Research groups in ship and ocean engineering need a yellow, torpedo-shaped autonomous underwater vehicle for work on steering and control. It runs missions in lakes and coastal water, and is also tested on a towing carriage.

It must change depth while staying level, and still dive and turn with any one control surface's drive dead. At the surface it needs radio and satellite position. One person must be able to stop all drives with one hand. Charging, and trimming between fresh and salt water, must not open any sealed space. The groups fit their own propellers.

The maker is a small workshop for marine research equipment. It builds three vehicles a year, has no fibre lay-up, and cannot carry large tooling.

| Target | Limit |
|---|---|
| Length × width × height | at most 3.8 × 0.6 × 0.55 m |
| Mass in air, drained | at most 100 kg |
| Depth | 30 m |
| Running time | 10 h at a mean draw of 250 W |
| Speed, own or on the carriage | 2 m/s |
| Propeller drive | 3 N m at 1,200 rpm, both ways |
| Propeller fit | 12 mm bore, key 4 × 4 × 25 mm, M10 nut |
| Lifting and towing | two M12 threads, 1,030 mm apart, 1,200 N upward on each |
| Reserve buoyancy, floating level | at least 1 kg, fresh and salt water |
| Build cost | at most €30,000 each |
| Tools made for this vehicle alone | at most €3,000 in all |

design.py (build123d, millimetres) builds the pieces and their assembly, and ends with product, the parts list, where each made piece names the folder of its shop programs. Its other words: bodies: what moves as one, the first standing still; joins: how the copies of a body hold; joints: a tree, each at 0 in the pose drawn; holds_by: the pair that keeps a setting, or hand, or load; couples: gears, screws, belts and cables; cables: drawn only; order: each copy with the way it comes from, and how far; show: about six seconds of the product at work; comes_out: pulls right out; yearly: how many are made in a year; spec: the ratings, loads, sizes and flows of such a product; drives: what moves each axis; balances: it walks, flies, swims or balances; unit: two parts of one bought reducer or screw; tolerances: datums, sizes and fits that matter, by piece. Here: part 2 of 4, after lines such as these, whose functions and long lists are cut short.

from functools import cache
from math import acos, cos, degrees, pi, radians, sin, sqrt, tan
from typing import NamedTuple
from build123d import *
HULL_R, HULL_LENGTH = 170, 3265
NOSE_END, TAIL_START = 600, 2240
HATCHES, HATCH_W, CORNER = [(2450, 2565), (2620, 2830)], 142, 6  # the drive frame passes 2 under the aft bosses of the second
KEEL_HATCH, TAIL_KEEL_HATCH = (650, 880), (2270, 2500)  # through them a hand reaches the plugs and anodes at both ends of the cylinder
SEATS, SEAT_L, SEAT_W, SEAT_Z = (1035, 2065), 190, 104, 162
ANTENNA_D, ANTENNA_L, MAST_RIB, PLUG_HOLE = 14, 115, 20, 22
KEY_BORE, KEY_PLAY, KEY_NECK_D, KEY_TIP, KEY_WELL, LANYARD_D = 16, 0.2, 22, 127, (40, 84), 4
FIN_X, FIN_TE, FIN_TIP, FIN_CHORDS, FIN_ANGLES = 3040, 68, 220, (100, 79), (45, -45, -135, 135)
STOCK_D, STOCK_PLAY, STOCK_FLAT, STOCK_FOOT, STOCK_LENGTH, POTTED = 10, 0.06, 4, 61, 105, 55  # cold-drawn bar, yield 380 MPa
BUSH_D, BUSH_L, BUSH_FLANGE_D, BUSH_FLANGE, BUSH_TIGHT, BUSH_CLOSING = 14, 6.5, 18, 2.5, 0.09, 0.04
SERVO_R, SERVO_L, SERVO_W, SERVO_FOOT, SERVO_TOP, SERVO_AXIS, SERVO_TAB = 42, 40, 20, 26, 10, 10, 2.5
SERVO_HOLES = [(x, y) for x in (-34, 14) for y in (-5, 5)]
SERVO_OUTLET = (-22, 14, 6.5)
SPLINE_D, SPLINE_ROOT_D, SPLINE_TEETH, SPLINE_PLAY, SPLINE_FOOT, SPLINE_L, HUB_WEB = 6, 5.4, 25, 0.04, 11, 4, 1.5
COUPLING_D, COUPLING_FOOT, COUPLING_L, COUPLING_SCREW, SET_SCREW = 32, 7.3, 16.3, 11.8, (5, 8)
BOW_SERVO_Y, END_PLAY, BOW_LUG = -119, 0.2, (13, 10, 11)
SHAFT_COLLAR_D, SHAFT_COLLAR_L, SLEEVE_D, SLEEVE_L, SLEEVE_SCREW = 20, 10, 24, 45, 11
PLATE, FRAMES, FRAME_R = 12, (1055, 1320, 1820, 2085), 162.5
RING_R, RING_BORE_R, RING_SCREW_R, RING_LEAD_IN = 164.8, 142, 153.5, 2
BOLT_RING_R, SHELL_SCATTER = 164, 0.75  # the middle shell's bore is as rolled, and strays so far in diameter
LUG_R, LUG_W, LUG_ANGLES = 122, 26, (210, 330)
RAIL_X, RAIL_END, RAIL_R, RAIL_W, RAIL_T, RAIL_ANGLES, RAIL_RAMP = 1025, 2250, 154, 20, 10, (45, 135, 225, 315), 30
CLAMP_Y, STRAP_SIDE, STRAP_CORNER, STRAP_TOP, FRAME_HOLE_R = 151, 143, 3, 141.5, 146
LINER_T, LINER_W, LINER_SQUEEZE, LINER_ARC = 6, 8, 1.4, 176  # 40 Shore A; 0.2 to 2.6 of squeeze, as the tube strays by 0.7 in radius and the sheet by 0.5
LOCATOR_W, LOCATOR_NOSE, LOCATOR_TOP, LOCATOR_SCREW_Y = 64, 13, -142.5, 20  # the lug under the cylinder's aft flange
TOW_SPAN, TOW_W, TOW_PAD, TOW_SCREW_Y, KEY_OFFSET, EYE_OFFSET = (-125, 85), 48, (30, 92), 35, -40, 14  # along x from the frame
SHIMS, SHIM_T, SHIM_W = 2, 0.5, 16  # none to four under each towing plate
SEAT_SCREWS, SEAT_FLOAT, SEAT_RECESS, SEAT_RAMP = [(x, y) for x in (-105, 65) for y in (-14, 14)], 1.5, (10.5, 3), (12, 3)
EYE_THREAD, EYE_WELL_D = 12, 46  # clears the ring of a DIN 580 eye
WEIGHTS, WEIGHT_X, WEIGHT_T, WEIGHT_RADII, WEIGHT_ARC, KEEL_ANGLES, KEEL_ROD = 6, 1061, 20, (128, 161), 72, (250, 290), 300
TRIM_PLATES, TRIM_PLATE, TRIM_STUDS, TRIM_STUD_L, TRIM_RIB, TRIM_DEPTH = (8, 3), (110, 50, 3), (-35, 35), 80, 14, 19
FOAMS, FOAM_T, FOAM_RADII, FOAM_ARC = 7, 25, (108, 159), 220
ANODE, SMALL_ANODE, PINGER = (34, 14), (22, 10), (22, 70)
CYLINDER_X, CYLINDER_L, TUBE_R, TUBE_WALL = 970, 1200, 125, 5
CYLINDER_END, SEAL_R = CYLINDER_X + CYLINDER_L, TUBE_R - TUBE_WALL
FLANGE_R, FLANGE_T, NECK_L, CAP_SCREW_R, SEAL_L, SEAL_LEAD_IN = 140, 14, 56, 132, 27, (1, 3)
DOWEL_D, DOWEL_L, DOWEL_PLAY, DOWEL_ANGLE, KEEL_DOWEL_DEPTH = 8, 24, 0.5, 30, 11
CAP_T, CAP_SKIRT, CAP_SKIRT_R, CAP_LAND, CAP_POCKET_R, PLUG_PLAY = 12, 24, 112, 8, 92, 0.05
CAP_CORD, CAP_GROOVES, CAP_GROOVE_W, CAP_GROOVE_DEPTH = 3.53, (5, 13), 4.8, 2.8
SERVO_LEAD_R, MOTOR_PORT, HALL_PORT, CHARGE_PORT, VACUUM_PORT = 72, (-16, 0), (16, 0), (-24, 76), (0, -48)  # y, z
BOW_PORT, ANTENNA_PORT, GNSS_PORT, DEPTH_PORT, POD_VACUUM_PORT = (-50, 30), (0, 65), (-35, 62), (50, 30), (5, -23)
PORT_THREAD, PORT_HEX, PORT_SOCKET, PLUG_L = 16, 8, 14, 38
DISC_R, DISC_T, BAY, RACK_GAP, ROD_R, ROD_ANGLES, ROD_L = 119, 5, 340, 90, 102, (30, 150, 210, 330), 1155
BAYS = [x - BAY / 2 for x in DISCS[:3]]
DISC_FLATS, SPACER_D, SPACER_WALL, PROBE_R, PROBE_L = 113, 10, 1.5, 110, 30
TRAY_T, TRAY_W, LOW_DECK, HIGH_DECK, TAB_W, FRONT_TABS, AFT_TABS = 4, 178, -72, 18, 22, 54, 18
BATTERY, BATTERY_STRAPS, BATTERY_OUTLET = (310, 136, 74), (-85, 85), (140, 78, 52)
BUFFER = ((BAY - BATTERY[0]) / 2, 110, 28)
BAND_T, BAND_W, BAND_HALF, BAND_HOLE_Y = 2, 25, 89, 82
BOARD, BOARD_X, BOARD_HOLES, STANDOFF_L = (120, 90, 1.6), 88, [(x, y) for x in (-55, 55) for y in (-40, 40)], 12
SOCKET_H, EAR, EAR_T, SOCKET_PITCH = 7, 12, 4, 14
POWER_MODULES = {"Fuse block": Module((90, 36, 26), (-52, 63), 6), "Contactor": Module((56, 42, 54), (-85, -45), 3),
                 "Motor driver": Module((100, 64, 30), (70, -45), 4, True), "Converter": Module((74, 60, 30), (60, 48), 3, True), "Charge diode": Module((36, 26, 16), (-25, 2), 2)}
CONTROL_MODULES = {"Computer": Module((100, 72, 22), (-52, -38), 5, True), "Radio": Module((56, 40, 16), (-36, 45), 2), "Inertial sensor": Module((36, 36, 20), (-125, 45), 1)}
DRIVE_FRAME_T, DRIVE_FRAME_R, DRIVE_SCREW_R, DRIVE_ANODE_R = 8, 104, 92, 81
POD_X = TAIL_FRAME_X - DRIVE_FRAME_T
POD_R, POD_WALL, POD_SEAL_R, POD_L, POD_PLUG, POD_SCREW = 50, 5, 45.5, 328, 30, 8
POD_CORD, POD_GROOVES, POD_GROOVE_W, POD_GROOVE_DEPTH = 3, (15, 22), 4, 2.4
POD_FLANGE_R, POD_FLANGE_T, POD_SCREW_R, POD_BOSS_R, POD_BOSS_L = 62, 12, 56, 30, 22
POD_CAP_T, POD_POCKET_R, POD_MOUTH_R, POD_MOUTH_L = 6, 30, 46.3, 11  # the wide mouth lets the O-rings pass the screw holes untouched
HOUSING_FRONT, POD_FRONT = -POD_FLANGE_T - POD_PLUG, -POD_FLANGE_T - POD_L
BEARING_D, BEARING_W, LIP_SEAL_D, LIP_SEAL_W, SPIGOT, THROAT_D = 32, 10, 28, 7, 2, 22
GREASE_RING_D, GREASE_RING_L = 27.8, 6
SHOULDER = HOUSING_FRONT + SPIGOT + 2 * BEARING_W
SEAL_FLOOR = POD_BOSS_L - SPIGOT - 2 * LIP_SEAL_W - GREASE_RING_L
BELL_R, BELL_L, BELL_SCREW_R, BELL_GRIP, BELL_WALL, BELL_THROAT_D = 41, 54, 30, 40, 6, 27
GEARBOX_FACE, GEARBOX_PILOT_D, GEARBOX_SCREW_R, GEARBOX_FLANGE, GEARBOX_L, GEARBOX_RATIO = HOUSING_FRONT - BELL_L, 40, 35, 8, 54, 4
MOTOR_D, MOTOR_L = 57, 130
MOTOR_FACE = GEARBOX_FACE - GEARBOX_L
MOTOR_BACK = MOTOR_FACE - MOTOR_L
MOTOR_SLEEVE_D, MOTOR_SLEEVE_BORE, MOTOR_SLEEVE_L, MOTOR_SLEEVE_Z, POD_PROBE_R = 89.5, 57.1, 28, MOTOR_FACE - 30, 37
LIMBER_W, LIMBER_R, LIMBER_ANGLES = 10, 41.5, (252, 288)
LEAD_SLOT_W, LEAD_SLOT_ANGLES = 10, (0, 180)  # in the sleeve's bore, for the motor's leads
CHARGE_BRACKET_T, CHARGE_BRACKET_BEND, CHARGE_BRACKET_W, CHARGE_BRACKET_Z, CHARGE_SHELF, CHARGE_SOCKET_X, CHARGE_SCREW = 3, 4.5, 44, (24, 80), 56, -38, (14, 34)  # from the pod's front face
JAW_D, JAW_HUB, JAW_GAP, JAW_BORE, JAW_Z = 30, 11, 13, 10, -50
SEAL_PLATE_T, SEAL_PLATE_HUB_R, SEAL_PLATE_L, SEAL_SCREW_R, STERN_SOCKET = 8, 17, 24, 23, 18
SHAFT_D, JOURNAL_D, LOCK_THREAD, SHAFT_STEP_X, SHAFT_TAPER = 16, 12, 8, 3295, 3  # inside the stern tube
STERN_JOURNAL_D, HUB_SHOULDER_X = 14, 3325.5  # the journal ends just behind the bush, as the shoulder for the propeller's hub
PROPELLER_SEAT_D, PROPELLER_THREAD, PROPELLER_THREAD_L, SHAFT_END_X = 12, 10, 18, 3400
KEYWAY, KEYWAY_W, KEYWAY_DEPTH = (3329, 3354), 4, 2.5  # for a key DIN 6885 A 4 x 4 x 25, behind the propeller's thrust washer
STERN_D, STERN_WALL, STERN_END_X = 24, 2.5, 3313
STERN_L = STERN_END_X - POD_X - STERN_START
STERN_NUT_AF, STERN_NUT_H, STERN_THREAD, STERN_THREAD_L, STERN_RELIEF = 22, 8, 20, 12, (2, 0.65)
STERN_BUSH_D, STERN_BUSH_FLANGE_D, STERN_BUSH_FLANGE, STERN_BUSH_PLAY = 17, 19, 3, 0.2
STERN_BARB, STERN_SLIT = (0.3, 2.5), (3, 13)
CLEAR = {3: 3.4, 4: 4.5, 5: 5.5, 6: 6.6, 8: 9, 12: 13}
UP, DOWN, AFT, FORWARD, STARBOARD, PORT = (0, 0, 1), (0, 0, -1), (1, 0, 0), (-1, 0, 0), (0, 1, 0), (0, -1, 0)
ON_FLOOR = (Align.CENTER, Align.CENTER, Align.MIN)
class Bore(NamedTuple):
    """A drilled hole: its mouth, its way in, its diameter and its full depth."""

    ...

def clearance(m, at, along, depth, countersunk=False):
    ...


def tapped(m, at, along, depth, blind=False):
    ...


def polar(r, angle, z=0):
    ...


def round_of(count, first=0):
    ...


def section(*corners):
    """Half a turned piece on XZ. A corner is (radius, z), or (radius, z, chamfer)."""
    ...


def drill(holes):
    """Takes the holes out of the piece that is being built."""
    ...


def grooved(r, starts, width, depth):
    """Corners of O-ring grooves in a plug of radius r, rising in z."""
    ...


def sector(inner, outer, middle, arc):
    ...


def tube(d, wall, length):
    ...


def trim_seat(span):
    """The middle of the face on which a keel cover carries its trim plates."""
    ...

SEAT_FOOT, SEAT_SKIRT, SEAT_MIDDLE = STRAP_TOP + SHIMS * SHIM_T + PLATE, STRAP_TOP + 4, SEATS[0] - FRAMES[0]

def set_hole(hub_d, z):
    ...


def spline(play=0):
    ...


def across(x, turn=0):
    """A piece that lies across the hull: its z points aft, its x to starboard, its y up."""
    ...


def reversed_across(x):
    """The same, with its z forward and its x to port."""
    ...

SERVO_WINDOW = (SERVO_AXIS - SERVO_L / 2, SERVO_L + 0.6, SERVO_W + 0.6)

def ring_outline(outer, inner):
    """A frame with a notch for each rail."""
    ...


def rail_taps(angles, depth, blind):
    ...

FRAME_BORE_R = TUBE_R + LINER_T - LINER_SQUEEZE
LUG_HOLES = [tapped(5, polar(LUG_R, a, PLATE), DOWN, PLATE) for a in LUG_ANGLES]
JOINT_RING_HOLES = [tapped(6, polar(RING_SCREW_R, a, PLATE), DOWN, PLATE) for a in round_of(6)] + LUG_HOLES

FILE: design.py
RING_SCREW_HOLES = [clearance(6, polar(RING_SCREW_R, a, PLATE), DOWN, PLATE) for a in round_of(6)]
BOLT_RING_HOLES = RING_SCREW_HOLES + rail_taps(RAIL_ANGLES, RAIL_R - RING_BORE_R, False)
KEEL_ROD_HOLES = [clearance(8, polar(FRAME_HOLE_R, a, PLATE), DOWN, PLATE) for a in KEEL_ANGLES]
LOCATOR_SCREW_HOLES = [clearance(6, (side * LOCATOR_SCREW_Y, LOCATOR_TOP - PLATE / 2, 0), UP, PLATE) for side in (-1, 1)]
SADDLE_HOLES = rail_taps(RAIL_ANGLES[2:], 13, True) + [tapped(6, (side * CLAMP_Y, 0, PLATE / 2), PORT, 15, True) for side in (-1, 1)] + KEEL_ROD_HOLES + LOCATOR_SCREW_HOLES
CLAMP_HOLES = [clearance(6, (side * CLAMP_Y, PLATE, PLATE / 2), PORT, PLATE) for side in (-1, 1)]
STRAP_HOLES = rail_taps(RAIL_ANGLES[:2], 13, True) + [tapped(6, (side * TOW_SCREW_Y, STRAP_TOP, PLATE / 2), PORT, 22) for side in (-1, 1)] + CLAMP_HOLES


def plate(outline, thickness, holes=()):
    with BuildPart() as piece:
        extrude(outline, thickness, UP)
        if holes:
            drill(holes)
    return piece.part


def joint_ring_outline():
    with BuildSketch() as ring:
        add(ring_outline(RING_R, RING_BORE_R))
        with Locations(*[Rot(0, 0, a) * Pos((LUG_R + RING_BORE_R) / 2, 0) for a in LUG_ANGLES]):
            SlotCenterToCenter(RING_BORE_R - LUG_R, LUG_W)
    return ring.sketch


def make_joint_ring():
    """Its lugs carry anodes, and in the nose the acoustic locator, beside the keel hatches."""
    return plate(joint_ring_outline(), PLATE, JOINT_RING_HOLES)


def bolt_ring(r, holes):
    """Its chamfer leads it into the middle shell."""
    with BuildPart() as ring:
        add(plate(ring_outline(r, RING_BORE_R), PLATE, holes))
        revolve(section((r - RING_LEAD_IN - 1, PLATE + 1), (r + 1, PLATE - RING_LEAD_IN - 1), (r + 1, PLATE + 1)), Axis.Z, mode=Mode.SUBTRACT)
    return ring.part


def make_bolt_ring():
    """On the rails' aft ends, inside their corners. The middle shell slides over it with 1 to 3 of play in diameter."""
    return bolt_ring(BOLT_RING_R, BOLT_RING_HOLES)


def make_forward_bolt_ring():
    """It carries the nose. It is cut to the measured bore of its own middle shell, less 0.4 in diameter for the glue line, and bonded in."""
    return bolt_ring(RING_R, RING_SCREW_HOLES)


def saddle_outline():
    with BuildSketch() as saddle:
        add(ring_outline(FRAME_R, FRAME_BORE_R))
        Rectangle(2 * HULL_R, HULL_R, align=(Align.CENTER, Align.MIN), mode=Mode.SUBTRACT)
        with Locations(*[polar(FRAME_HOLE_R, a) for a in (205, 270, 335)]):
            Circle(7, mode=Mode.SUBTRACT)
    return saddle.sketch


def strap_outline():
    with BuildSketch() as strap:
        add(ring_outline(FRAME_R, FRAME_BORE_R))
        Rectangle(2 * HULL_R, STRAP_TOP, align=(Align.CENTER, Align.MIN), mode=Mode.INTERSECT)
        with Locations(*[(side * (STRAP_SIDE + 20), PLATE) for side in (-1, 1)]):
            RectangleRounded(40, STRAP_TOP, STRAP_CORNER, align=(Align.CENTER, Align.MIN), mode=Mode.SUBTRACT)
    return strap.sketch


def make_saddle():
    return plate(saddle_outline(), PLATE, SADDLE_HOLES)


def make_strap():
    """Its feet close on the saddle, metal to metal, and that sets the liners' squeeze."""
    return plate(strap_outline(), PLATE, STRAP_HOLES)


def make_liner():
    """Narrower than its frame, so that it has room to bulge."""
    inside = TUBE_R - LINER_SQUEEZE
    with BuildPart() as liner:
        extrude(sector(inside, inside + LINER_T, 90, LINER_ARC), LINER_W, UP)
    return liner.part


LOCATOR_X = CYLINDER_END - FLANGE_T / 2
LOCATOR_REACH = LOCATOR_X - FRAMES[-1] - PLATE / 2
LOCATOR_HOLES = [Bore((0, 0, PLATE), DOWN, DOWEL_D + DOWEL_PLAY, PLATE, sink=DOWEL_D + 3)]
LOCATOR_HOLES += [tapped(6, (-LOCATOR_REACH, side * LOCATOR_SCREW_Y, PLATE / 2), AFT, 15, True) for side in (-1, 1)]


def locator_outline():
    with BuildSketch() as lug:
        half = [(-LOCATOR_REACH, LOCATOR_W / 2), (-LOCATOR_REACH + 2 * PLATE, LOCATOR_W / 2), (LOCATOR_NOSE, LOCATOR_NOSE)]
        Polygon(*[(x, -y) for x, y in half], *half[::-1], align=None)
        fillet(lug.vertices().filter_by(lambda v: v.X > 1 - LOCATOR_REACH), CORNER)
    return lug.sketch


def make_locating_lug():
    """On the aft saddle. The dowel under the cylinder drops into it, which fixes the cylinder lengthwise and in roll: the trim stays set, and the reed switch under the key."""
    return plate(locator_outline(), PLATE, LOCATOR_HOLES)


def foam_outline():
    with BuildSketch() as foam:
        add(sector(*FOAM_RADII, 90, FOAM_ARC))
        with Locations(*[polar(FOAM_RADII[1], a) for a in round_of(6)]):
            Circle(12, mode=Mode.SUBTRACT)  # clears the ring's screws
    return foam.sketch


def make_buoyancy_foam():
    """A stack of these in the top of the tail carries the drive's weight."""
    return plate(foam_outline(), FOAM_T)


RAIL_HOLES = [clearance(6, (x - RAIL_X, 0, RAIL_T), DOWN, RAIL_T, True) for x in (*FRAMES, TAIL_START - PLATE / 2)]
RAIL_NOSE = RAIL_T / tan(radians(RAIL_RAMP))


def make_rail():
    """The four stand proud of the frames: the middle shell rides up their noses and slides on them alone."""
    with BuildPart() as rail:
        with BuildSketch(Plane.XZ):
            Polygon((0, 0), (RAIL_END - RAIL_X, 0), (RAIL_END - RAIL_X, RAIL_T), (RAIL_NOSE, RAIL_T), align=None)
        extrude(amount=RAIL_W / 2, both=True)
        drill(RAIL_HOLES)
    return rail.part


TOW_SCREW_HOLES = [clearance(6, (0, side * TOW_SCREW_Y, PLATE), DOWN, PLATE, True) for side in (-1, 1)]
KEY_HOLE = Bore((KEY_OFFSET, 0, PLATE), DOWN, KEY_BORE, PLATE, "ream", sink=KEY_BORE + 2)
TOW_HOLES = TOW_SCREW_HOLES + [KEY_HOLE, tapped(EYE_THREAD, (EYE_OFFSET, 0, PLATE), DOWN, PLATE)] + [tapped(5, (x, y, PLATE), DOWN, PLATE) for x, y in SEAT_SCREWS]


def tow_outline():
    with BuildSketch() as cross:
        with Locations((sum(TOW_SPAN) / 2, 0)):
            Rectangle(TOW_SPAN[1] - TOW_SPAN[0], TOW_W)
        Rectangle(*TOW_PAD)
        fillet(cross.vertices(), CORNER)
    return cross.sketch


def make_towing_plate():
    """Its arms carry the shell at both ends of the seat. A DIN 580 M12 eye or a towing strut seats on it, clear of the strap."""
    return plate(tow_outline(), PLATE, TOW_HOLES)


SHIM_HOLES = [clearance(6, (0, side * TOW_SCREW_Y, SHIM_T), DOWN, SHIM_T) for side in (-1, 1)]


def shim_outline():
    with BuildSketch() as shim:
        RectangleRounded(SHIM_W, TOW_PAD[1], 3)
    return shim.sketch


def make_towing_shim():
    """As many go under each towing plate as bring the middle shell flush with the tail and free of the rails. The deck seats alone then fix its height."""
    return plate(shim_outline(), SHIM_T, SHIM_HOLES)


WEIGHT_HOLES = [clearance(8, polar(FRAME_HOLE_R, a, WEIGHT_T), DOWN, WEIGHT_T) for a in KEEL_ANGLES]


def weight_outline():
    with BuildSketch() as weight:
        add(sector(*WEIGHT_RADII, 270, WEIGHT_ARC))
        fillet(weight.vertices(), 3)
    return weight.sketch


def make_trim_weight():
    return plate(weight_outline(), WEIGHT_T, WEIGHT_HOLES)


TRIM_PLATE_HOLES = [clearance(5, (x, 0, TRIM_PLATE[2]), DOWN, TRIM_PLATE[2]) for x in TRIM_STUDS]


def trim_plate_outline():
    with BuildSketch() as outline:
        RectangleRounded(*TRIM_PLATE[:2], CORNER)
    return outline.sketch


def make_trim_plate():
    return plate(trim_plate_outline(), TRIM_PLATE[2], TRIM_PLATE_HOLES)


# ---------------------------------------------------------------- dry cylinder and rack

FLANGE_HOLES = [tapped(6, polar(CAP_SCREW_R, a), UP, FLANGE_T) for a in round_of(6)]
CAP_SCREW_HOLES = [clearance(6, polar(CAP_SCREW_R, a, -CAP_T), UP, CAP_T) for a in round_of(6)]
JACKING_HOLES = [tapped(6, polar(CAP_SCREW_R, a, -CAP_T), UP, CAP_T) for a in round_of(3, 90)]  # three of its own screws push a cap out past both O-rings
CAP_DOWEL_HOLE = Bore(polar(CAP_SCREW_R, DOWEL_ANGLE), DOWN, DOWEL_D + DOWEL_PLAY, CAP_T, sink=DOWEL_D + 2)  # a cap, and the rack on it, goes on one way only
FLANGE_DOWEL_HOLE = Bore(polar(CAP_SCREW_R, DOWEL_ANGLE), UP, DOWEL_D, FLANGE_T, "ream", sink=DOWEL_D + 1)
KEEL_DOWEL_HOLE = Bore((0, -FLANGE_R, FLANGE_T / 2), STARBOARD, DOWEL_D, KEEL_DOWEL_DEPTH + 1, "ream", True, DOWEL_D + 1)
CAP_ANODE_HOLE = tapped(5, (0, -ROD_R, -CAP_T), UP, 10, True)
SERVO_PORTS = [polar(SERVO_LEAD_R, 90 + angle)[:2] for angle in FIN_ANGLES]
FORWARD_CAP_HOLES = CAP_SCREW_HOLES + JACKING_HOLES + [CAP_DOWEL_HOLE, CAP_ANODE_HOLE] + [tapped(10, (y, z, -CAP_T), UP, CAP_T) for y, z in (BOW_PORT, ANTENNA_PORT, GNSS_PORT, DEPTH_PORT)]
AFT_CAP_HOLES = CAP_SCREW_HOLES + JACKING_HOLES + [CAP_DOWEL_HOLE, CAP_ANODE_HOLE] + [tapped(10, (-y, z, -CAP_T), UP, CAP_T) for y, z in (*SERVO_PORTS, HALL_PORT, VACUUM_PORT)]
ROD_HOLES = [tapped(6, polar(ROD_R, a, CAP_LAND), DOWN, 13, True) for a in ROD_ANGLES]
AFT_CAP_HOLES += [tapped(m, (-y, z, -CAP_T), UP, CAP_T) for m, (y, z) in ((16, MOTOR_PORT), (12, CHARGE_PORT))] + ROD_HOLES


def make_pressure_tube():
    return tube(2 * TUBE_R, TUBE_WALL, CYLINDER_L - 2 * NECK_L)


def flange_blank(stock=0):
    """stock: what is left on the face and in the seal bore until the flange is welded on."""
    wide, deep = SEAL_LEAD_IN
    step = [(SEAL_R, SEAL_L + stock), (SEAL_R - stock, SEAL_L)] if stock else []
    with BuildPart() as blank:
        revolve(section((SEAL_R + wide + stock * wide / deep, -stock), (FLANGE_R, -stock, 0.5 + stock), (FLANGE_R, FLANGE_T, 0.5), (TUBE_R, FLANGE_T, 1), (TUBE_R, NECK_L), (SEAL_R, NECK_L),
                        *step, (SEAL_R - stock, deep + stock * deep / wide)), Axis.Z)
    return blank.part


def make_tube_flange():
    """Butt-welded to the tube; its face, seal bore and holes are cut afterwards."""
    with BuildPart() as flange:
        add(flange_blank())
        drill([*FLANGE_HOLES, FLANGE_DOWEL_HOLE, KEEL_DOWEL_HOLE])
    return flange.part


def end_cap(holes):
    plug = SEAL_R - PLUG_PLAY
    with BuildPart() as cap:
        revolve(section((0, -CAP_T), (FLANGE_R, -CAP_T, 1), (FLANGE_R, 0, 0.5), (plug, 0), *grooved(plug, CAP_GROOVES, CAP_GROOVE_W, CAP_GROOVE_DEPTH - PLUG_PLAY), (plug, CAP_SKIRT, 1),
                        (CAP_SKIRT_R, CAP_SKIRT, 0.5), (CAP_SKIRT_R, CAP_LAND), (CAP_POCKET_R, CAP_LAND, 0.5), (CAP_POCKET_R, 0), (0, 0)), Axis.Z)
        drill(holes)
    return cap.part


def make_forward_cap():
    return end_cap(FORWARD_CAP_HOLES)


def make_aft_cap():
    return end_cap(AFT_CAP_HOLES)


DISC_HOLES = [clearance(8, (0, up * PROBE_R, DISC_T), DOWN, DISC_T) for up in (-1, 1)]


def disc_outline():
    with BuildSketch() as disc:
        Circle(DISC_R)
        RegularPolygon(DISC_FLATS, 8, major_radius=False, mode=Mode.INTERSECT)  # it slides on eight lands
        with Locations(*[polar(ROD_R, a) for a in ROD_ANGLES]):
            Circle(CLEAR[6] / 2, mode=Mode.SUBTRACT)
        with Locations(*[(side * u, deck - TRAY_T / 2) for side in (-1, 1) for u in (FRONT_TABS, AFT_TABS) for deck in (LOW_DECK, HIGH_DECK)]):
            Rectangle(TAB_W + 0.3, TRAY_T + 0.2, mode=Mode.SUBTRACT)
        for height, width, middle in ((62, 144, 59), (44, 204, -17), (14, 70, -91)):  # windows for signal leads, power leads and bilge water
            with Locations((0, middle)):
                RectangleRounded(width, height, min(height / 2 - 1, 12), mode=Mode.SUBTRACT)
    return disc.sketch


def make_rack_disc():
    return plate(disc_outline(), DISC_T, DISC_HOLES)


def make_long_spacer():
    return tube(SPACER_D, SPACER_WALL, BAY)


def make_short_spacer():
    return tube(SPACER_D, SPACER_WALL, RACK_GAP)


def tray_outline(windows=()):
    """Its tabs go into the discs, wide apart in front and close together aft, so that two trays share a disc."""
    with BuildSketch() as tray:
        RectangleRounded(BAY, TRAY_W, 3)
        with Locations(*[(end * BAY / 2, side * y) for end, y in ((-1, FRONT_TABS), (1, AFT_TABS)) for side in (-1, 1)]):
            RectangleRounded(2 * DISC_T - 1, TAB_W, 1)
        for x in windows:
            with Locations((x, 0)):
                RectangleRounded(70, 100, 15, mode=Mode.SUBTRACT)
    return tray.sketch


def ears(module):
    return [side * (module.size[0] + EAR) / 2 for side in (-1, 1)]


def module_taps(modules):
    return [tapped(4, (m.at[0] + x, m.at[1], TRAY_T), DOWN, TRAY_T) for m in modules.values() for x in ears(m)]


BATTERY_WINDOWS = (-100, 0, 100)
BATTERY_TRAY_HOLES = [tapped(4, (x, side * BAND_HOLE_Y, TRAY_T), DOWN, TRAY_T) for x in BATTERY_STRAPS for side in (-1, 1)]
POWER_TRAY_HOLES = module_taps(POWER_MODULES)
CONTROL_TRAY_HOLES = module_taps(CONTROL_MODULES) + [Bore((BOARD_X + x, y, TRAY_T), DOWN, 4.2, TRAY_T) for x, y in BOARD_HOLES]
BAND_HOLES = [clearance(4, (0, side * BAND_HOLE_Y, BAND_T), DOWN, BAND_T) for side in (-1, 1)]
BAND_INSIDE = BATTERY[1] / 2 + 0.5


def make_battery_tray():
    return plate(tray_outline(BATTERY_WINDOWS), TRAY_T, BATTERY_TRAY_HOLES)


def make_power_tray():
    return plate(tray_outline(), TRAY_T, POWER_TRAY_HOLES)


def make_control_tray():
    return plate(tray_outline(), TRAY_T, CONTROL_TRAY_HOLES)


def make_battery_strap():
    inside, outside, top = BAND_INSIDE, BAND_INSIDE + BAND_T, BATTERY[2]
    with BuildPart() as strap:
        with BuildSketch(Plane.YZ) as hat:
            Polygon((0, top), (inside, top), (inside, 0), (BAND_HALF, 0), (BAND_HALF, BAND_T), (outside, BAND_T), (outside, top + BAND_T), (0, top + BAND_T), align=None)
            for corner, radius in (((outside, top + BAND_T), 2), ((inside, 0), 2), ((inside, top), 1), ((outside, BAND_T), 1)):
                fillet(hat.vertices().sort_by_distance(corner)[0], radius * BAND_T)
            mirror(about=Plane.YZ)
        extrude(amount=BAND_W / 2, both=True)
        drill(BAND_HOLES)
    return strap.part


def buffer_outline():
    with BuildSketch() as buffer:
        RectangleRounded(*BUFFER[1:], 4)
    return buffer.sketch


def make_battery_buffer():
    return plate(buffer_outline(), BUFFER[0])

BOARD_CORNER, BOARD_HOLE_D = 3, 3.2


def make_controller_board():
    with BuildPart() as board:
        with BuildSketch():
            RectangleRounded(*BOARD[:2], BOARD_CORNER)
            with Locations(*BOARD_HOLES):
                Circle(BOARD_HOLE_D / 2, mode=Mode.SUBTRACT)
        extrude(amount=BOARD[2])
    return board.part


# ---------------------------------------------------------------- drive pod

DRIVE_SCREW_HOLES = [clearance(5, polar(DRIVE_SCREW_R, a), UP, DRIVE_FRAME_T) for a in round_of(6, 30)]
DRIVE_ANODE_HOLES = [tapped(5, polar(DRIVE_ANODE_R, a), UP, DRIVE_FRAME_T) for a in round_of(2)]
LEAD_HOLES = [Bore(polar(SERVO_LEAD_R, a, z), way, PLUG_HOLE, DRIVE_FRAME_T / 2, sink=PLUG_HOLE + 3) for z, way in ((0, UP), (DRIVE_FRAME_T, DOWN)) for a in round_of(4, 45)]
DRIVE_FRAME_HOLES = DRIVE_SCREW_HOLES + DRIVE_ANODE_HOLES + LEAD_HOLES + [tapped(5, polar(POD_SCREW_R, a), UP, DRIVE_FRAME_T) for a in round_of(4)]


def drive_frame_outline():
    with BuildSketch() as frame:
        Circle(DRIVE_FRAME_R)
        Circle(POD_BOSS_R + 0.15, mode=Mode.SUBTRACT)
        with PolarLocations(SERVO_LEAD_R, 4, 45):
            Circle(PLUG_HOLE / 2, mode=Mode.SUBTRACT)  # passes a servo's plug and the key for its set screw; both rims are bevelled for the lead
    return frame.sketch


def make_drive_frame():
    return plate(drive_frame_outline(), DRIVE_FRAME_T, DRIVE_FRAME_HOLES)


POD_PLUG_R, POD_STEP_R = POD_SEAL_R - PLUG_PLAY, POD_MOUTH_R - PLUG_PLAY


def pod_taps(z):
    return [tapped(4, polar(POD_STEP_R, a, z), polar(-1, a), 10, True) for a in round_of(4)]


POD_FLANGE_HOLES = [clearance(5, polar(POD_SCREW_R, a, -POD_FLANGE_T), UP, POD_FLANGE_T) for a in round_of(4)]
HOUSING_BELL_TAPS = [tapped(5, polar(BELL_SCREW_R, a, HOUSING_FRONT), UP, 12, True) for a in round_of(4, 45)]
HOUSING_SEAL_TAPS = [tapped(4, polar(SEAL_SCREW_R, a, POD_BOSS_L), DOWN, 10, True) for a in round_of(4, 45)]
HOUSING_TUBE_TAPS = pod_taps(-POD_FLANGE_T - POD_SCREW)
HOUSING_GROOVES = sorted(-POD_FLANGE_T - z - POD_GROOVE_W for z in POD_GROOVES)


def make_bearing_housing():
    """Thrust bearings from the dry side, lip seals from the wet side."""
    with BuildPart() as housing:
        revolve(section((BEARING_D / 2, HOUSING_FRONT, 0.5), (POD_PLUG_R, HOUSING_FRONT, 1), *grooved(POD_PLUG_R, HOUSING_GROOVES, POD_GROOVE_W, POD_GROOVE_DEPTH - PLUG_PLAY),
                        (POD_PLUG_R, -POD_FLANGE_T - POD_MOUTH_L - 1), (POD_STEP_R, -POD_FLANGE_T - POD_MOUTH_L), (POD_STEP_R, -POD_FLANGE_T), (POD_FLANGE_R, -POD_FLANGE_T, 0.5), (POD_FLANGE_R, 0, 0.5), (POD_BOSS_R, 0), (POD_BOSS_R, POD_BOSS_L, 1),
                        (LIP_SEAL_D / 2, POD_BOSS_L, 1), (LIP_SEAL_D / 2, SEAL_FLOOR), (THROAT_D / 2, SEAL_FLOOR), (THROAT_D / 2, SHOULDER), (BEARING_D / 2, SHOULDER)), Axis.Z)
        drill(POD_FLANGE_HOLES + HOUSING_BELL_TAPS + HOUSING_SEAL_TAPS + HOUSING_TUBE_TAPS)
    return housing.part


POD_TUBE_HOLES = [clearance(4, polar(POD_R, a, z), polar(-1, a), POD_WALL, True) for z in (POD_L - POD_SCREW, POD_SCREW) for a in round_of(4)]


def make_pod_tube():
    seat = POD_PLUG + 2
    end = [(POD_R - POD_WALL, seat + 1), (POD_SEAL_R, seat), (POD_SEAL_R, POD_MOUTH_L + 3), (POD_MOUTH_R, POD_MOUTH_L + 0.5), (POD_MOUTH_R, 0, 0.5), (POD_R, 0, 0.3)]
    with BuildPart() as pod:
        revolve(section(*end, *[(r, POD_L - z, *broken) for r, z, *broken in end[::-1]]), Axis.Z)
        drill(POD_TUBE_HOLES)
    return pod.part


POD_CAP_PORTS = [tapped(m, (*port, -POD_CAP_T), UP, CAP_T) for m, port in ((16, MOTOR_PORT), (10, HALL_PORT), (10, POD_VACUUM_PORT))]
POD_CAP_TAPS = pod_taps(POD_SCREW)
POD_BRACKET_TAPS = [tapped(5, (side * CHARGE_SCREW[0], CHARGE_SCREW[1], -POD_CAP_T), UP, 11, True) for side in (-1, 1)]


def make_pod_cap():
    floor = CAP_T - POD_CAP_T
    with BuildPart() as cap:
        revolve(section((0, -POD_CAP_T), (POD_R, -POD_CAP_T, 1), (POD_R, 0, 0.3), (POD_STEP_R, 0), (POD_STEP_R, POD_MOUTH_L), (POD_PLUG_R, POD_MOUTH_L + 1),
                        *grooved(POD_PLUG_R, POD_GROOVES, POD_GROOVE_W, POD_GROOVE_DEPTH - PLUG_PLAY), (POD_PLUG_R, POD_PLUG, 1), (POD_POCKET_R, POD_PLUG, 0.5), (POD_POCKET_R, floor), (0, floor)), Axis.Z)
        drill(POD_CAP_PORTS + POD_CAP_TAPS + POD_BRACKET_TAPS)
    return cap.part


CHARGE_SCREW_HOLES = [clearance(5, (-CHARGE_BRACKET_T, side * CHARGE_SCREW[0], CHARGE_SCREW[1]), AFT, CHARGE_BRACKET_T) for side in (-1, 1)]
CHARGE_SOCKET_HOLE = clearance(12, (CHARGE_SOCKET_X, 0, CHARGE_BRACKET_Z[1]), DOWN, CHARGE_BRACKET_T)


def make_charging_bracket():
    """On the pod's cap, it holds the charging socket upright under the short hatch."""
    t, (foot, top) = CHARGE_BRACKET_T, CHARGE_BRACKET_Z
    with BuildPart() as bracket:
        with BuildSketch(Plane.XZ) as bend:
            Polygon((0, foot), (0, top), (-CHARGE_SHELF, top), (-CHARGE_SHELF, top - t), (-t, top - t), (-t, foot), align=None)
            fillet(bend.vertices().sort_by_distance((0, top))[0], CHARGE_BRACKET_BEND + t)
            fillet(bend.vertices().sort_by_distance((-t, top - t))[0], CHARGE_BRACKET_BEND)
        extrude(amount=CHARGE_BRACKET_W / 2, both=True)
        drill([*CHARGE_SCREW_HOLES, CHARGE_SOCKET_HOLE])
    return bracket.part


POD_PROBE_HOLE = tapped(8, (0, -POD_PROBE_R, 0), UP, MOTOR_SLEEVE_L)
MOTOR_SLEEVE_HOLES = [POD_PROBE_HOLE, Bore(polar(GEARBOX_SCREW_R, 90), UP, 7, MOTOR_SLEEVE_L)]  # this hole and the lead slots pass air, and a key for the gearbox's screws


def make_motor_sleeve():
    """Bonded on the motor and greased in the tube, it leads the motor's heat to the water. A limber notch each side of its leak probe lets water run the length of the pod's floor.
    Two slots in its bore pass the motor's leads as it slides on."""
    with BuildPart() as sleeve:
        revolve(section((MOTOR_SLEEVE_BORE / 2, 0, 0.5), (MOTOR_SLEEVE_D / 2, 0, 1), (MOTOR_SLEEVE_D / 2, MOTOR_SLEEVE_L, 1), (MOTOR_SLEEVE_BORE / 2, MOTOR_SLEEVE_L, 0.5)), Axis.Z)
        with BuildSketch():
            with Locations(*[Rot(0, 0, angle) * Pos(LIMBER_R + LIMBER_W / 2, 0) for angle in LIMBER_ANGLES]):
                SlotCenterToCenter(LIMBER_W, LIMBER_W)
            with Locations(*[Rot(0, 0, angle) * Pos(GEARBOX_SCREW_R - LEAD_SLOT_W / 2, 0) for angle in LEAD_SLOT_ANGLES]):
                SlotCenterToCenter(LEAD_SLOT_W, LEAD_SLOT_W)
        extrude(amount=MOTOR_SLEEVE_L, mode=Mode.SUBTRACT)
        drill(MOTOR_SLEEVE_HOLES)
    return sleeve.part


def make_grease_ring():
    """The room that it keeps between the lip seals is packed with grease."""
    with BuildPart() as ring:
        revolve(section((THROAT_D / 2, 0), (GREASE_RING_D / 2, 0, 0.3), (GREASE_RING_D / 2, GREASE_RING_L, 0.3), (THROAT_D / 2, GREASE_RING_L)), Axis.Z)
    return ring.part


BELL_SCREW_HOLES = [clearance(5, polar(BELL_SCREW_R, a, HOUSING_FRONT - BELL_GRIP), UP, BELL_GRIP) for a in round_of(4, 45)]
BELL_COUNTERBORES = [Bore(polar(BELL_SCREW_R, a, GEARBOX_FACE), UP, 10, BELL_L - BELL_GRIP - 0.5) for a in round_of(4, 45)]
BELL_TAPS = [tapped(5, polar(GEARBOX_SCREW_R, a, GEARBOX_FACE), UP, 10, True) for a in round_of(4)]
BELL_WINDOW = Bore((0, BELL_R, JAW_Z - JAW_HUB / 2), PORT, 10, BELL_R - GEARBOX_PILOT_D / 2 + 1)  # for the key of the coupling's set screw
BELL_DRAIN = Bore((0, -BELL_R, HOUSING_FRONT - BELL_WALL - 5), STARBOARD, 6, BELL_R - GEARBOX_PILOT_D / 2 + 1)  # what passes the seals runs out to the leak probe


def make_motor_bell():
    """Centres the gearbox on the bearings' bore, and its spigot holds their outer rings."""
    pilot, floor = BEARING_D / 2 - 0.015, HOUSING_FRONT - BELL_WALL
    with BuildPart() as bell:
        revolve(section((GEARBOX_PILOT_D / 2, GEARBOX_FACE, 0.5), (BELL_R, GEARBOX_FACE, 0.5), (BELL_R, HOUSING_FRONT, 0.5), (pilot, HOUSING_FRONT), (pilot, HOUSING_FRONT + SPIGOT, 0.3),
                        (BELL_THROAT_D / 2, HOUSING_FRONT + SPIGOT), (BELL_THROAT_D / 2, floor), (GEARBOX_PILOT_D / 2, floor)), Axis.Z)
        drill(BELL_COUNTERBORES + BELL_SCREW_HOLES + BELL_TAPS + [BELL_WINDOW, BELL_DRAIN])
    return bell.part


SEAL_SCREW_HOLES = [clearance(4, polar(SEAL_SCREW_R, a, SEAL_PLATE_T), DOWN, SEAL_PLATE_T) for a in round_of(4, 45)]


def make_seal_plate():
    """Keeps the lip seals in and carries the stern tube."""
    bore, socket, floor = STERN_D / 2 - STERN_WALL, STERN_D / 2 + 0.05, SEAL_PLATE_L - STERN_SOCKET
    with BuildPart() as seal_plate:
        revolve(section((bore, -SPIGOT), (LIP_SEAL_D / 2 - 0.02, -SPIGOT, 0.3), (LIP_SEAL_D / 2 - 0.02, 0), (POD_BOSS_R - 0.5, 0, 0.5), (POD_BOSS_R - 0.5, SEAL_PLATE_T, 0.5),
                        (SEAL_PLATE_HUB_R, SEAL_PLATE_T), (SEAL_PLATE_HUB_R, SEAL_PLATE_L, 0.5), (socket, SEAL_PLATE_L, 0.5), (socket, floor), (bore, floor)), Axis.Z)
        drill(SEAL_SCREW_HOLES)
    return seal_plate.part


# ---------------------------------------------------------------- shaft line

STERN_FLOOD_HOLES = [Bore((0, up * STERN_D / 2, z), (0, -up, 0), 4, STERN_WALL + 1) for up, z in ((1, 45), (-1, 290))]  # water for the bush and the seals
STERN_TAP_L = STERN_THREAD_L + 3


def make_stern_tube():
    bore = STERN_D / 2 - STERN_WALL
    with BuildPart() as stern:
        revolve(section((bore, 0), (STERN_D / 2, 0, 0.5), (STERN_D / 2, STERN_L, 0.3), (STERN_THREAD / 2, STERN_L), (STERN_THREAD / 2, STERN_L - STERN_TAP_L), (bore, STERN_L - STERN_TAP_L)), Axis.Z)
        drill(STERN_FLOOD_HOLES)
    return stern.part


STERN_NUT_R = STERN_NUT_AF / sqrt(3) - 0.35


def stern_nut_blank():
    r, bore = STERN_THREAD / 2, STERN_BUSH_D / 2
    with BuildPart() as blank:
        revolve(section((bore, -STERN_THREAD_L), (r, -STERN_THREAD_L, 0.7), *grooved(r, [-STERN_RELIEF[0]], *STERN_RELIEF)[:3], (STERN_NUT_R, 0, 0.5), (STERN_NUT_R, STERN_NUT_H, 1.2), (bore, STERN_NUT_H, 0.4)), Axis.Z)
    return blank.part


def make_stern_nut():
    with BuildPart() as nut:
        add(stern_nut_blank())
        with BuildSketch():
            RegularPolygon(STERN_NUT_AF / 2, 6, major_radius=False)
        extrude(amount=STERN_THREAD_L, both=True, mode=Mode.INTERSECT)
    return nut.part


STERN_BUSH_CATCH = -STERN_NUT_H - STERN_THREAD_L - END_PLAY
STERN_BUSH_NOSE = STERN_BUSH_CATCH - STERN_BARB[1]


def stern_bush_blank():
    bore, seat, barb = (STERN_JOURNAL_D + STERN_BUSH_PLAY) / 2, (STERN_BUSH_D + BUSH_TIGHT) / 2, STERN_BUSH_D / 2 + STERN_BARB[0]
    with BuildPart() as blank:
        revolve(section((bore, STERN_BUSH_NOSE, 0.3), (seat - STERN_BARB[0], STERN_BUSH_NOSE), (barb, STERN_BUSH_CATCH - 0.5), (barb, STERN_BUSH_CATCH), (seat, STERN_BUSH_CATCH), (seat, 0),
                        (STERN_BUSH_FLANGE_D / 2, 0), (STERN_BUSH_FLANGE_D / 2, STERN_BUSH_FLANGE, 0.5), (bore, STERN_BUSH_FLANGE, 0.3)), Axis.Z)
    return blank.part


def make_stern_bush():
    """Four barbed fingers behind the nut hold it once the PTFE has crept; their slits let water in."""
    with BuildPart() as bush:
        add(stern_bush_blank())
        with Locations(*[Pos(0, 0, STERN_BUSH_NOSE) * Rot(0, 0, angle) for angle in (45, 135)]):
            Box(STERN_D, *STERN_SLIT, align=ON_FLOOR, mode=Mode.SUBTRACT)
    return bush.part


SHAFT_FRONT, SHAFT_END, LOCK_NUT_Z = JAW_Z - JAW_HUB, SHAFT_END_X - POD_X, SHOULDER - 2 * BEARING_W
JAW_FLAT = JAW_BORE / 2 - 1


def make_propeller_shaft():
    """The seals run on hard chrome. The propeller is fitted for a run, and the key drives it. It brings its own 316 thrust washer, 12.1 x 24 x 3 with a sharp bore,
    and a self-locking M10 nut that is tightened to 6 N m: 3 kN, or 75 MPa on the shoulder and 10 on the hub, against some 200 N of thrust."""
    step, hub, thread, lock = SHAFT_STEP_X - POD_X, HUB_SHOULDER_X - POD_X, SHAFT_END - PROPELLER_THREAD_L, LOCK_NUT_Z - LOCK_THREAD
    with BuildPart() as shaft:
        revolve(section((0, SHAFT_FRONT), (JAW_BORE / 2, SHAFT_FRONT, 0.5), (JAW_BORE / 2, lock), (JOURNAL_D / 2, lock, 0.7), (JOURNAL_D / 2, SHOULDER), (SHAFT_D / 2, SHOULDER, 0.5),
                        (SHAFT_D / 2, step - SHAFT_TAPER), (STERN_JOURNAL_D / 2, step), (STERN_JOURNAL_D / 2, hub), (PROPELLER_SEAT_D / 2, hub), (PROPELLER_SEAT_D / 2, thread - 1), (PROPELLER_THREAD / 2, thread),
                        (PROPELLER_THREAD / 2, SHAFT_END, 1), (0, SHAFT_END)), Axis.Z)
        with BuildSketch(Plane((0, PROPELLER_SEAT_D / 2 - KEYWAY_DEPTH, sum(KEYWAY) / 2 - POD_X), UP, STARBOARD)):
            SlotOverall(KEYWAY[1] - KEYWAY[0], KEYWAY_W)
        extrude(amount=KEYWAY_W, mode=Mode.SUBTRACT)
        with Locations((0, JAW_FLAT, SHAFT_FRONT)):
            Box(JAW_BORE, JAW_BORE, JAW_HUB, align=(Align.CENTER, Align.MIN, Align.MIN), mode=Mode.SUBTRACT)
    return shaft.part


# ---------------------------------------------------------------- bought parts


def hexagon(across_flats, z=0):
    return Face(Wire.make_polygon([polar(across_flats / sqrt(3), a, z) for a in round_of(6)]))


def socket_screw(m, length, head, top, key):
    """head: the corners of its head, rising from the shank."""
    with BuildPart() as screw:
        revolve(section((0, -length), (m / 2, -length, 0.12 * m), *head, (0, top)), Axis.Z)
        extrude(hexagon(key, top), 0.45 * m, DOWN, mode=Mode.SUBTRACT)
    return screw.part


def make_cap_screw(m, length):
    r, key = {3: (2.75, 2.5), 4: (3.5, 3), 5: (4.25, 4), 6: (5, 5)}[m]
    return socket_screw(m, length, [(m / 2, 0), (r, 0), (r, m, 0.1 * m)], m, key)


def make_button_screw(m, length):
    r, h = 0.95 * m, 0.55 * m
    return socket_screw(m, length, [(m / 2, 0), (r, 0), (r, 0.15 * h), (0.75 * r, 0.7 * h), (0.45 * r, h)], h, {3: 2, 4: 2.5, 5: 3}[m])


def make_countersunk_screw(m, length):
    return socket_screw(m, length, [(m / 2, -0.62 * m), (1.12 * m, 0)], 0, {4: 2.5, 5: 3, 6: 4}[m])


def make_set_screw(m, length):
    return socket_screw(m, length, [(m / 2, 0)], 0, m / 2)


def make_nut(m, across_flats, height, nylon=0):
    with BuildPart() as nut:
        extrude(hexagon(across_flats), height, UP)
        if nylon:
            Cylinder(0.47 * across_flats, height + nylon, align=ON_FLOOR)
        Cylinder(m / 2, height + nylon, align=ON_FLOOR, mode=Mode.SUBTRACT)
    return nut.part


def make_pin(d, z0, z1, bore=0, lead_in=0.3):
    """A threaded rod, dowel, magnet, insert, standoff or bearing ring."""
    with BuildPart() as pin:
        revolve(section((bore / 2, z0), (d / 2, z0, lead_in), (d / 2, z1, lead_in), (bore / 2, z1)), Axis.Z)
    return pin.part


def make_o_ring(bore, cord):
    with BuildPart() as ring:
        Torus((bore + cord) / 2, cord / 2)
    return ring.part


def make_lip_seal():
    lip, r = SHAFT_D / 2 - 0.2, LIP_SEAL_D / 2
    with BuildPart() as seal:
        revolve(section((lip + 1, 0), (r, 0, 0.4), (r, LIP_SEAL_W), (r - 1.5, LIP_SEAL_W), (r - 1.5, 1.5), (lip + 2, 1.5), (lip + 1.6, 6), (lip + 0.6, 6), (lip, 5), (lip, 4.5)), Axis.Z)
    return seal.part


def make_anode(d, thickness):
    with BuildPart() as anode:
        revolve(section((CLEAR[5] / 2, 0), (d / 2, 0), (d / 2, thickness, 4), (CLEAR[5] / 2, thickness)), Axis.Z)
    return anode.part


def make_pinger():
    d, length = PINGER
    with BuildPart() as pinger:
        revolve(section((0, -PLATE), (2.5, -PLATE, 0.5), (2.5, 0), (d / 2, 0, 1), (d / 2, length, 3), (0, length)), Axis.Z)
    return pinger.part


def make_servo_case():
    with BuildPart() as case:
        with BuildSketch(Plane.XY.offset(-SERVO_FOOT)):
            with Locations((SERVO_WINDOW[0], 0)):
                RectangleRounded(SERVO_L, SERVO_W, 1.5)
        extrude(amount=SERVO_FOOT + SERVO_TOP)
        with Locations((SERVO_WINDOW[0], 0, 0)):
            Box(SERVO_L + 14, SERVO_W - 2, SERVO_TAB, align=ON_FLOOR)
        with Locations(SERVO_OUTLET):
            Cylinder(3, 6, rotation=(90, 0, 0), align=ON_FLOOR)
        diaphragm = Bore((SERVO_WINDOW[0], 0, -SERVO_FOOT), UP, 14, 1)  # passes the water's pressure to its oil
        drill(SERVO_TAB_HOLES + [Bore((0, 0, SERVO_TOP), DOWN, 12.1, 5.5), diaphragm])
    return case.part


SERVO_TAB_HOLES = [clearance(3, (x, y, SERVO_TAB), DOWN, SERVO_TAB) for x, y in SERVO_HOLES]  # the bores of its cushioned eyelets
SPLINE_TOP, SPLINE_TAP = SPLINE_FOOT + SPLINE_L, 7


def make_servo_output():
    with BuildPart() as output:
        revolve(section((0, 4.05), (6, 4.05), (6, SPLINE_FOOT - 0.3), (0, SPLINE_FOOT - 0.3)), Axis.Z)
        extrude(Pos(0, 0, SPLINE_TOP) * spline(SPLINE_PLAY), SPLINE_L + 1, DOWN)
        with Locations((0, 0, SPLINE_TOP)):
            Hole(1.5, SPLINE_TAP)
    return output.part


def make_shaft_collar(d, z0, z1, holes):
    with BuildPart() as collar:
        add(make_pin(d, z0, z1, STOCK_D))
        drill(holes)
    return collar.part


COLLAR_SET_HOLES, SLEEVE_SET_HOLES = [set_hole(SHAFT_COLLAR_D, SHAFT_COLLAR_L / 2)], [set_hole(SLEEVE_D, side * SLEEVE_SCREW) for side in (1, -1)]
GEARBOX_SCREW_HOLES = [clearance(5, polar(GEARBOX_SCREW_R, a, GEARBOX_FACE - GEARBOX_FLANGE), UP, GEARBOX_FLANGE) for a in round_of(4)]


def make_gearbox_housing():
    face, pilot, r = GEARBOX_FACE, GEARBOX_PILOT_D / 2 - 0.01, MOTOR_D / 2
    with BuildPart() as housing:
        revolve(section((4.1, MOTOR_FACE), (r, MOTOR_FACE, 1), (r, face - GEARBOX_FLANGE), (BELL_R, face - GEARBOX_FLANGE), (BELL_R, face), (pilot, face), (pilot, face + 3, 0.5),
                        (JAW_BORE / 2 + 0.05, face + 3), (JAW_BORE / 2 + 0.05, face - 20), (22.5, face - 20), (22.5, MOTOR_FACE + 10), (4.1, MOTOR_FACE + 10)), Axis.Z)
        Box(60, 60, -2 * MOTOR_FACE, rotation=(0, 0, 45), mode=Mode.INTERSECT)
        drill(GEARBOX_SCREW_HOLES)
    return housing.part


def make_gearbox_output():
    end, carrier = JAW_Z - JAW_HUB - JAW_GAP, GEARBOX_FACE - 20.1
    with BuildPart() as output:
        revolve(section((0, end), (JAW_BORE / 2, end, 0.5), (JAW_BORE / 2, carrier), (22, carrier), (22, MOTOR_FACE + 11), (7.5, MOTOR_FACE + 11), (7.5, carrier - 8), (0, carrier - 8)), Axis.Z)
        with Locations((0, JAW_FLAT, end)):
            Box(JAW_BORE, JAW_BORE, JAW_HUB, align=(Align.CENTER, Align.MIN, Align.MAX), mode=Mode.SUBTRACT)
    return output.part


def make_motor_stator():
    r, back = MOTOR_D / 2, MOTOR_BACK
    with BuildPart() as stator:
        revolve(section((0, back), (r - 3, back, 2), (r - 3, back + 14), (r, back + 14, 1), (r, MOTOR_FACE, 1), (4.05, MOTOR_FACE), (4.05, MOTOR_FACE - 10), (16.5, MOTOR_FACE - 10),
                        (16.5, back + 24), (4.05, back + 24), (4.05, back + 14), (0, back + 14)), Axis.Z)
    return stator.part


def make_motor_rotor():
    back, sun = MOTOR_BACK, GEARBOX_FACE - 29
    with BuildPart() as rotor:
        revolve(section((0, back + 14.1), (4, back + 14.1), (4, back + 25), (16, back + 25), (16, MOTOR_FACE - 10.1), (4, MOTOR_FACE - 10.1), (4, MOTOR_FACE + 11), (7, MOTOR_FACE + 11), (7, sun), (0, sun)), Axis.Z)
    return rotor.part


JAW_SET_HOLE = tapped(4, (0, JAW_D / 2, JAW_HUB / 2), PORT, (JAW_D - JAW_BORE) / 2 + 1)


def make_jaw_hub():
    """The jaws stand off the set screw, so that two hubs mesh with their screws in line."""
    with BuildPart() as hub:
        add(make_pin(JAW_D, 0, JAW_HUB, JAW_BORE))
        with BuildSketch(Plane.XY.offset(JAW_HUB)):
            add([sector(8, JAW_D / 2 - 0.3, a, 36) for a in round_of(3, 120)])
        extrude(amount=JAW_GAP - 1)
        drill([JAW_SET_HOLE])
    return hub.part


def make_jaw_spider():
    with BuildPart() as spider:
        with BuildSketch(Plane.XY.offset(JAW_HUB + 0.5)):
            add([sector(7, JAW_D / 2 - 0.3, a, 24) for a in round_of(6, 30)])
            Circle(7.7)
            Circle(4, mode=Mode.SUBTRACT)
        extrude(amount=JAW_GAP - 1)
    return spider.part


def port_fitting(m, head):
    """A threaded stem and a hexagon with its own face seal; head: the corners of what stands on the hexagon."""
    with BuildPart() as fitting:
        revolve(section((0, -PORT_THREAD), (m / 2, -PORT_THREAD, 1), (m / 2, PORT_HEX), *head), Axis.Z)
        extrude(hexagon(m + 8), PORT_HEX, UP)
    return fitting.part


def make_connector(m):
    return port_fitting(m, [(m / 2 + 2, PORT_HEX), (m / 2 + 2, PORT_HEX + PORT_SOCKET, 1), (0, PORT_HEX + PORT_SOCKET)])


def make_vacuum_plug():
    return port_fitting(10, [(7.5, PORT_HEX), (7.5, PORT_HEX + 9, 2), (0, PORT_HEX + 9)])


def make_depth_sensor():
    return port_fitting(10, [(8, PORT_HEX), (8, PORT_HEX + 4, 1), (2, PORT_HEX + 4), (2, PORT_HEX + 2), (0, PORT_HEX + 2)])


def make_cable_plug(m):
    r, floor, end = m / 2 + 2, PORT_HEX + PORT_SOCKET, PORT_HEX + PLUG_L
    with BuildPart() as plug:
        revolve(section((r, PORT_HEX + 2), (r + 2.5, PORT_HEX + 2, 0.5), (r + 2.5, floor + 4, 1), (r, floor + 4), (r, end - 10), (r - 2.5, end), (0, end), (0, floor), (r, floor)), Axis.Z)
    return plug.part


def make_probe():
    """A barrel sensor with an M8 thread, and its lead at the head."""
    with BuildPart() as probe:
        revolve(section((0, -PROBE_L), (4, -PROBE_L, 0.8), (4, 0), (0, 0)), Axis.Z)
        extrude(hexagon(13), 5, UP)
    return probe.part


def make_antenna():
    with BuildPart() as antenna:
        revolve(section((0, 0), (ANTENNA_D / 2, 0), (ANTENNA_D / 2, 30), (5, 36), (5, ANTENNA_L, 2), (0, ANTENNA_L)), Axis.Z)
    return antenna.part


def make_battery():
    with BuildPart() as pack:
        Box(*BATTERY, align=ON_FLOOR)
        fillet(pack.edges(), 3)
        with Locations(BATTERY_OUTLET):
            Box(26, 22, 14, align=(Align.MAX, Align.CENTER, Align.CENTER))
    return pack.part


def socket_at(module, k):
    """The mouth of a module's keyed socket."""
    return (SOCKET_PITCH * (k - (module.sockets - 1) / 2), 0, module.size[2] + SOCKET_H)


def make_module(module):
    length, width, height = module.size
    with BuildPart() as case:
        Box(length, width, height, align=ON_FLOOR)
        fillet(case.edges().filter_by(Axis.Z), 3)
        Box(length + 2 * EAR, width - 8, EAR_T, align=ON_FLOOR)
        if module.fins:
            with Locations(*[(0, side * y, height) for side in (-1, 1) for y in range(12, width // 2 - 3, 6)]):
                Box(length, 3, 12, mode=Mode.SUBTRACT)
        with Locations(*[socket_at(module, k) for k in range(module.sockets)]):
            Box(SOCKET_PITCH - 3, 12, SOCKET_H, align=(Align.CENTER, Align.CENTER, Align.MAX))
        drill([clearance(4, (x, 0, EAR_T), DOWN, EAR_T) for x in ears(module)])
    return case.part


# ---------------------------------------------------------------- where the copies sit, from the hull's axis

HEADING = Rot(0, 0, -90)  # on the floor the nose points to +y
AXIS = Pos(0, 0, HULL_R) * HEADING
TURNED_OVER = Rot(0, 180, 0)


def seated(places, holes, lift=0):
    """A screw, insert or bush at the mouth of each hole of each placed piece."""
    return [place * hole.mouth * Pos(0, 0, lift) for place in places for hole in holes]


def on_flats(places, holes):
    """Set screws, down on the stocks' flats."""
    return seated(places, holes, holes[0].at[0] + STOCK_FLAT + SET_SCREW[1])


HERE, KEELWARD = [Location()], Rot(180, 0, 0)
POD = across(POD_X)
JOINT_RINGS = [across(NOSE_END - PLATE), across(TAIL_START)]
BOLT_RINGS = [across(NOSE_END), reversed_across(TAIL_START)]
FRAME_PLACES = [across(x - PLATE / 2) for x in FRAMES]
RAILS = [Pos(RAIL_X, 0, 0) * Rot(angle - 90, 0, 0) * Pos(0, 0, RAIL_R) for angle in RAIL_ANGLES]
DECK_SEATS = [Pos(x, 0, 0) for x in (FRAMES[0], FRAMES[-1])]
TOW_PLATES = [seat * Pos(0, 0, SEAT_FOOT - PLATE) for seat in DECK_SEATS]
TOW_SHIMS = [seat * Pos(0, 0, STRAP_TOP + k * SHIM_T) for k in range(SHIMS) for seat in DECK_SEATS]
KEY = DECK_SEATS[1] * Pos(KEY_OFFSET, 0, SEAT_Z)
KEEL_HATCHES = [KEEL_HATCH, TAIL_KEEL_HATCH]
TRIM_SEATS = [Pos(trim_seat(hatch).X, 0, -trim_seat(hatch).Z) for hatch in KEEL_HATCHES]
TRIM_STACKS = [seat * Pos(0, 0, k * TRIM_PLATE[2]) for seat, count in zip(TRIM_SEATS, TRIM_PLATES) for k in range(count)]
TRIM_NUTS = [seat * Pos(x, 0, count * TRIM_PLATE[2]) for seat, count in zip(TRIM_SEATS, TRIM_PLATES) for x in TRIM_STUDS]
KEEL_LINES = [Pos(0, *polar(FRAME_HOLE_R, angle)[:2]) for angle in KEEL_ANGLES]
KEEL_NUT_PLACES = [reversed_across(FRAMES[0] - PLATE / 2), across(WEIGHT_X + WEIGHTS * WEIGHT_T), across(FRAMES[1] + PLATE / 2)]
KEEL_NUTS = [line * place for place in KEEL_NUT_PLACES for line in KEEL_LINES]

FORWARD_CAP, AFT_CAP = across(CYLINDER_X), reversed_across(CYLINDER_END)
CAPS = [FORWARD_CAP, AFT_CAP]

DOWELS = seated(CAPS, [FLANGE_DOWEL_HOLE], -FLANGE_T) + seated([AFT_CAP], [KEEL_DOWEL_HOLE], -KEEL_DOWEL_DEPTH)
POD_CAP = POD * Pos(0, 0, POD_FRONT)
FORWARD_FACE, AFT_FACE, POD_FACE = CYLINDER_X - CAP_T, CYLINDER_END + CAP_T, POD_X + POD_FRONT - POD_CAP_T


def ports(face, *places):
    return [Pos(0, y, z) * face for y, z in places]


CONNECTORS = ports(across(AFT_FACE), *SERVO_PORTS, HALL_PORT) + ports(reversed_across(FORWARD_FACE), BOW_PORT) + ports(reversed_across(POD_FACE), HALL_PORT) + ports(reversed_across(FORWARD_FACE), GNSS_PORT)
POWER_CONNECTORS = ports(across(AFT_FACE), MOTOR_PORT) + ports(reversed_across(POD_FACE), MOTOR_PORT)
CHARGING_CONNECTOR, CHARGING_BRACKET = ports(across(AFT_FACE), CHARGE_PORT), Pos(POD_FACE, 0, 0)
CHARGING_SOCKET = CHARGING_BRACKET * Pos(CHARGE_SOCKET_HOLE.at)
ANTENNA_CONNECTOR = ports(reversed_across(FORWARD_FACE), ANTENNA_PORT)
VACUUM_PLUGS = ports(across(AFT_FACE), VACUUM_PORT) + ports(reversed_across(POD_FACE), POD_VACUUM_PORT)
ANODES = seated(CAPS, [CAP_ANODE_HOLE]) + seated([POD], DRIVE_ANODE_HOLES) + seated(JOINT_RINGS[1:], LUG_HOLES) + seated(JOINT_RINGS[:1], LUG_HOLES[1:])
ROD_LINES = [Pos(0, *polar(ROD_R, angle)[:2]) for angle in ROD_ANGLES]
ROD_END = CYLINDER_END - CAP_LAND + 11
POWER_TRAY, CONTROL_TRAY = Pos(BAYS[0], 0, LOW_DECK - TRAY_T), Pos(BAYS[1], 0, HIGH_DECK - TRAY_T)
BATTERY_TRAYS = [Pos(x, 0, LOW_DECK - TRAY_T) for x in BAYS[1:]]
BATTERIES = [tray * Pos(0, 0, TRAY_T) for tray in BATTERY_TRAYS]
BANDS = [pack * Pos(x, 0, 0) for pack in BATTERIES for x in BATTERY_STRAPS]
BUFFERS = [pack * Pos(0, 0, BUFFER[2] / 2 + 3) * across(x) for pack in BATTERIES for x in (-BAY / 2, BATTERY[0] / 2)]
MODULES = POWER_MODULES | CONTROL_MODULES
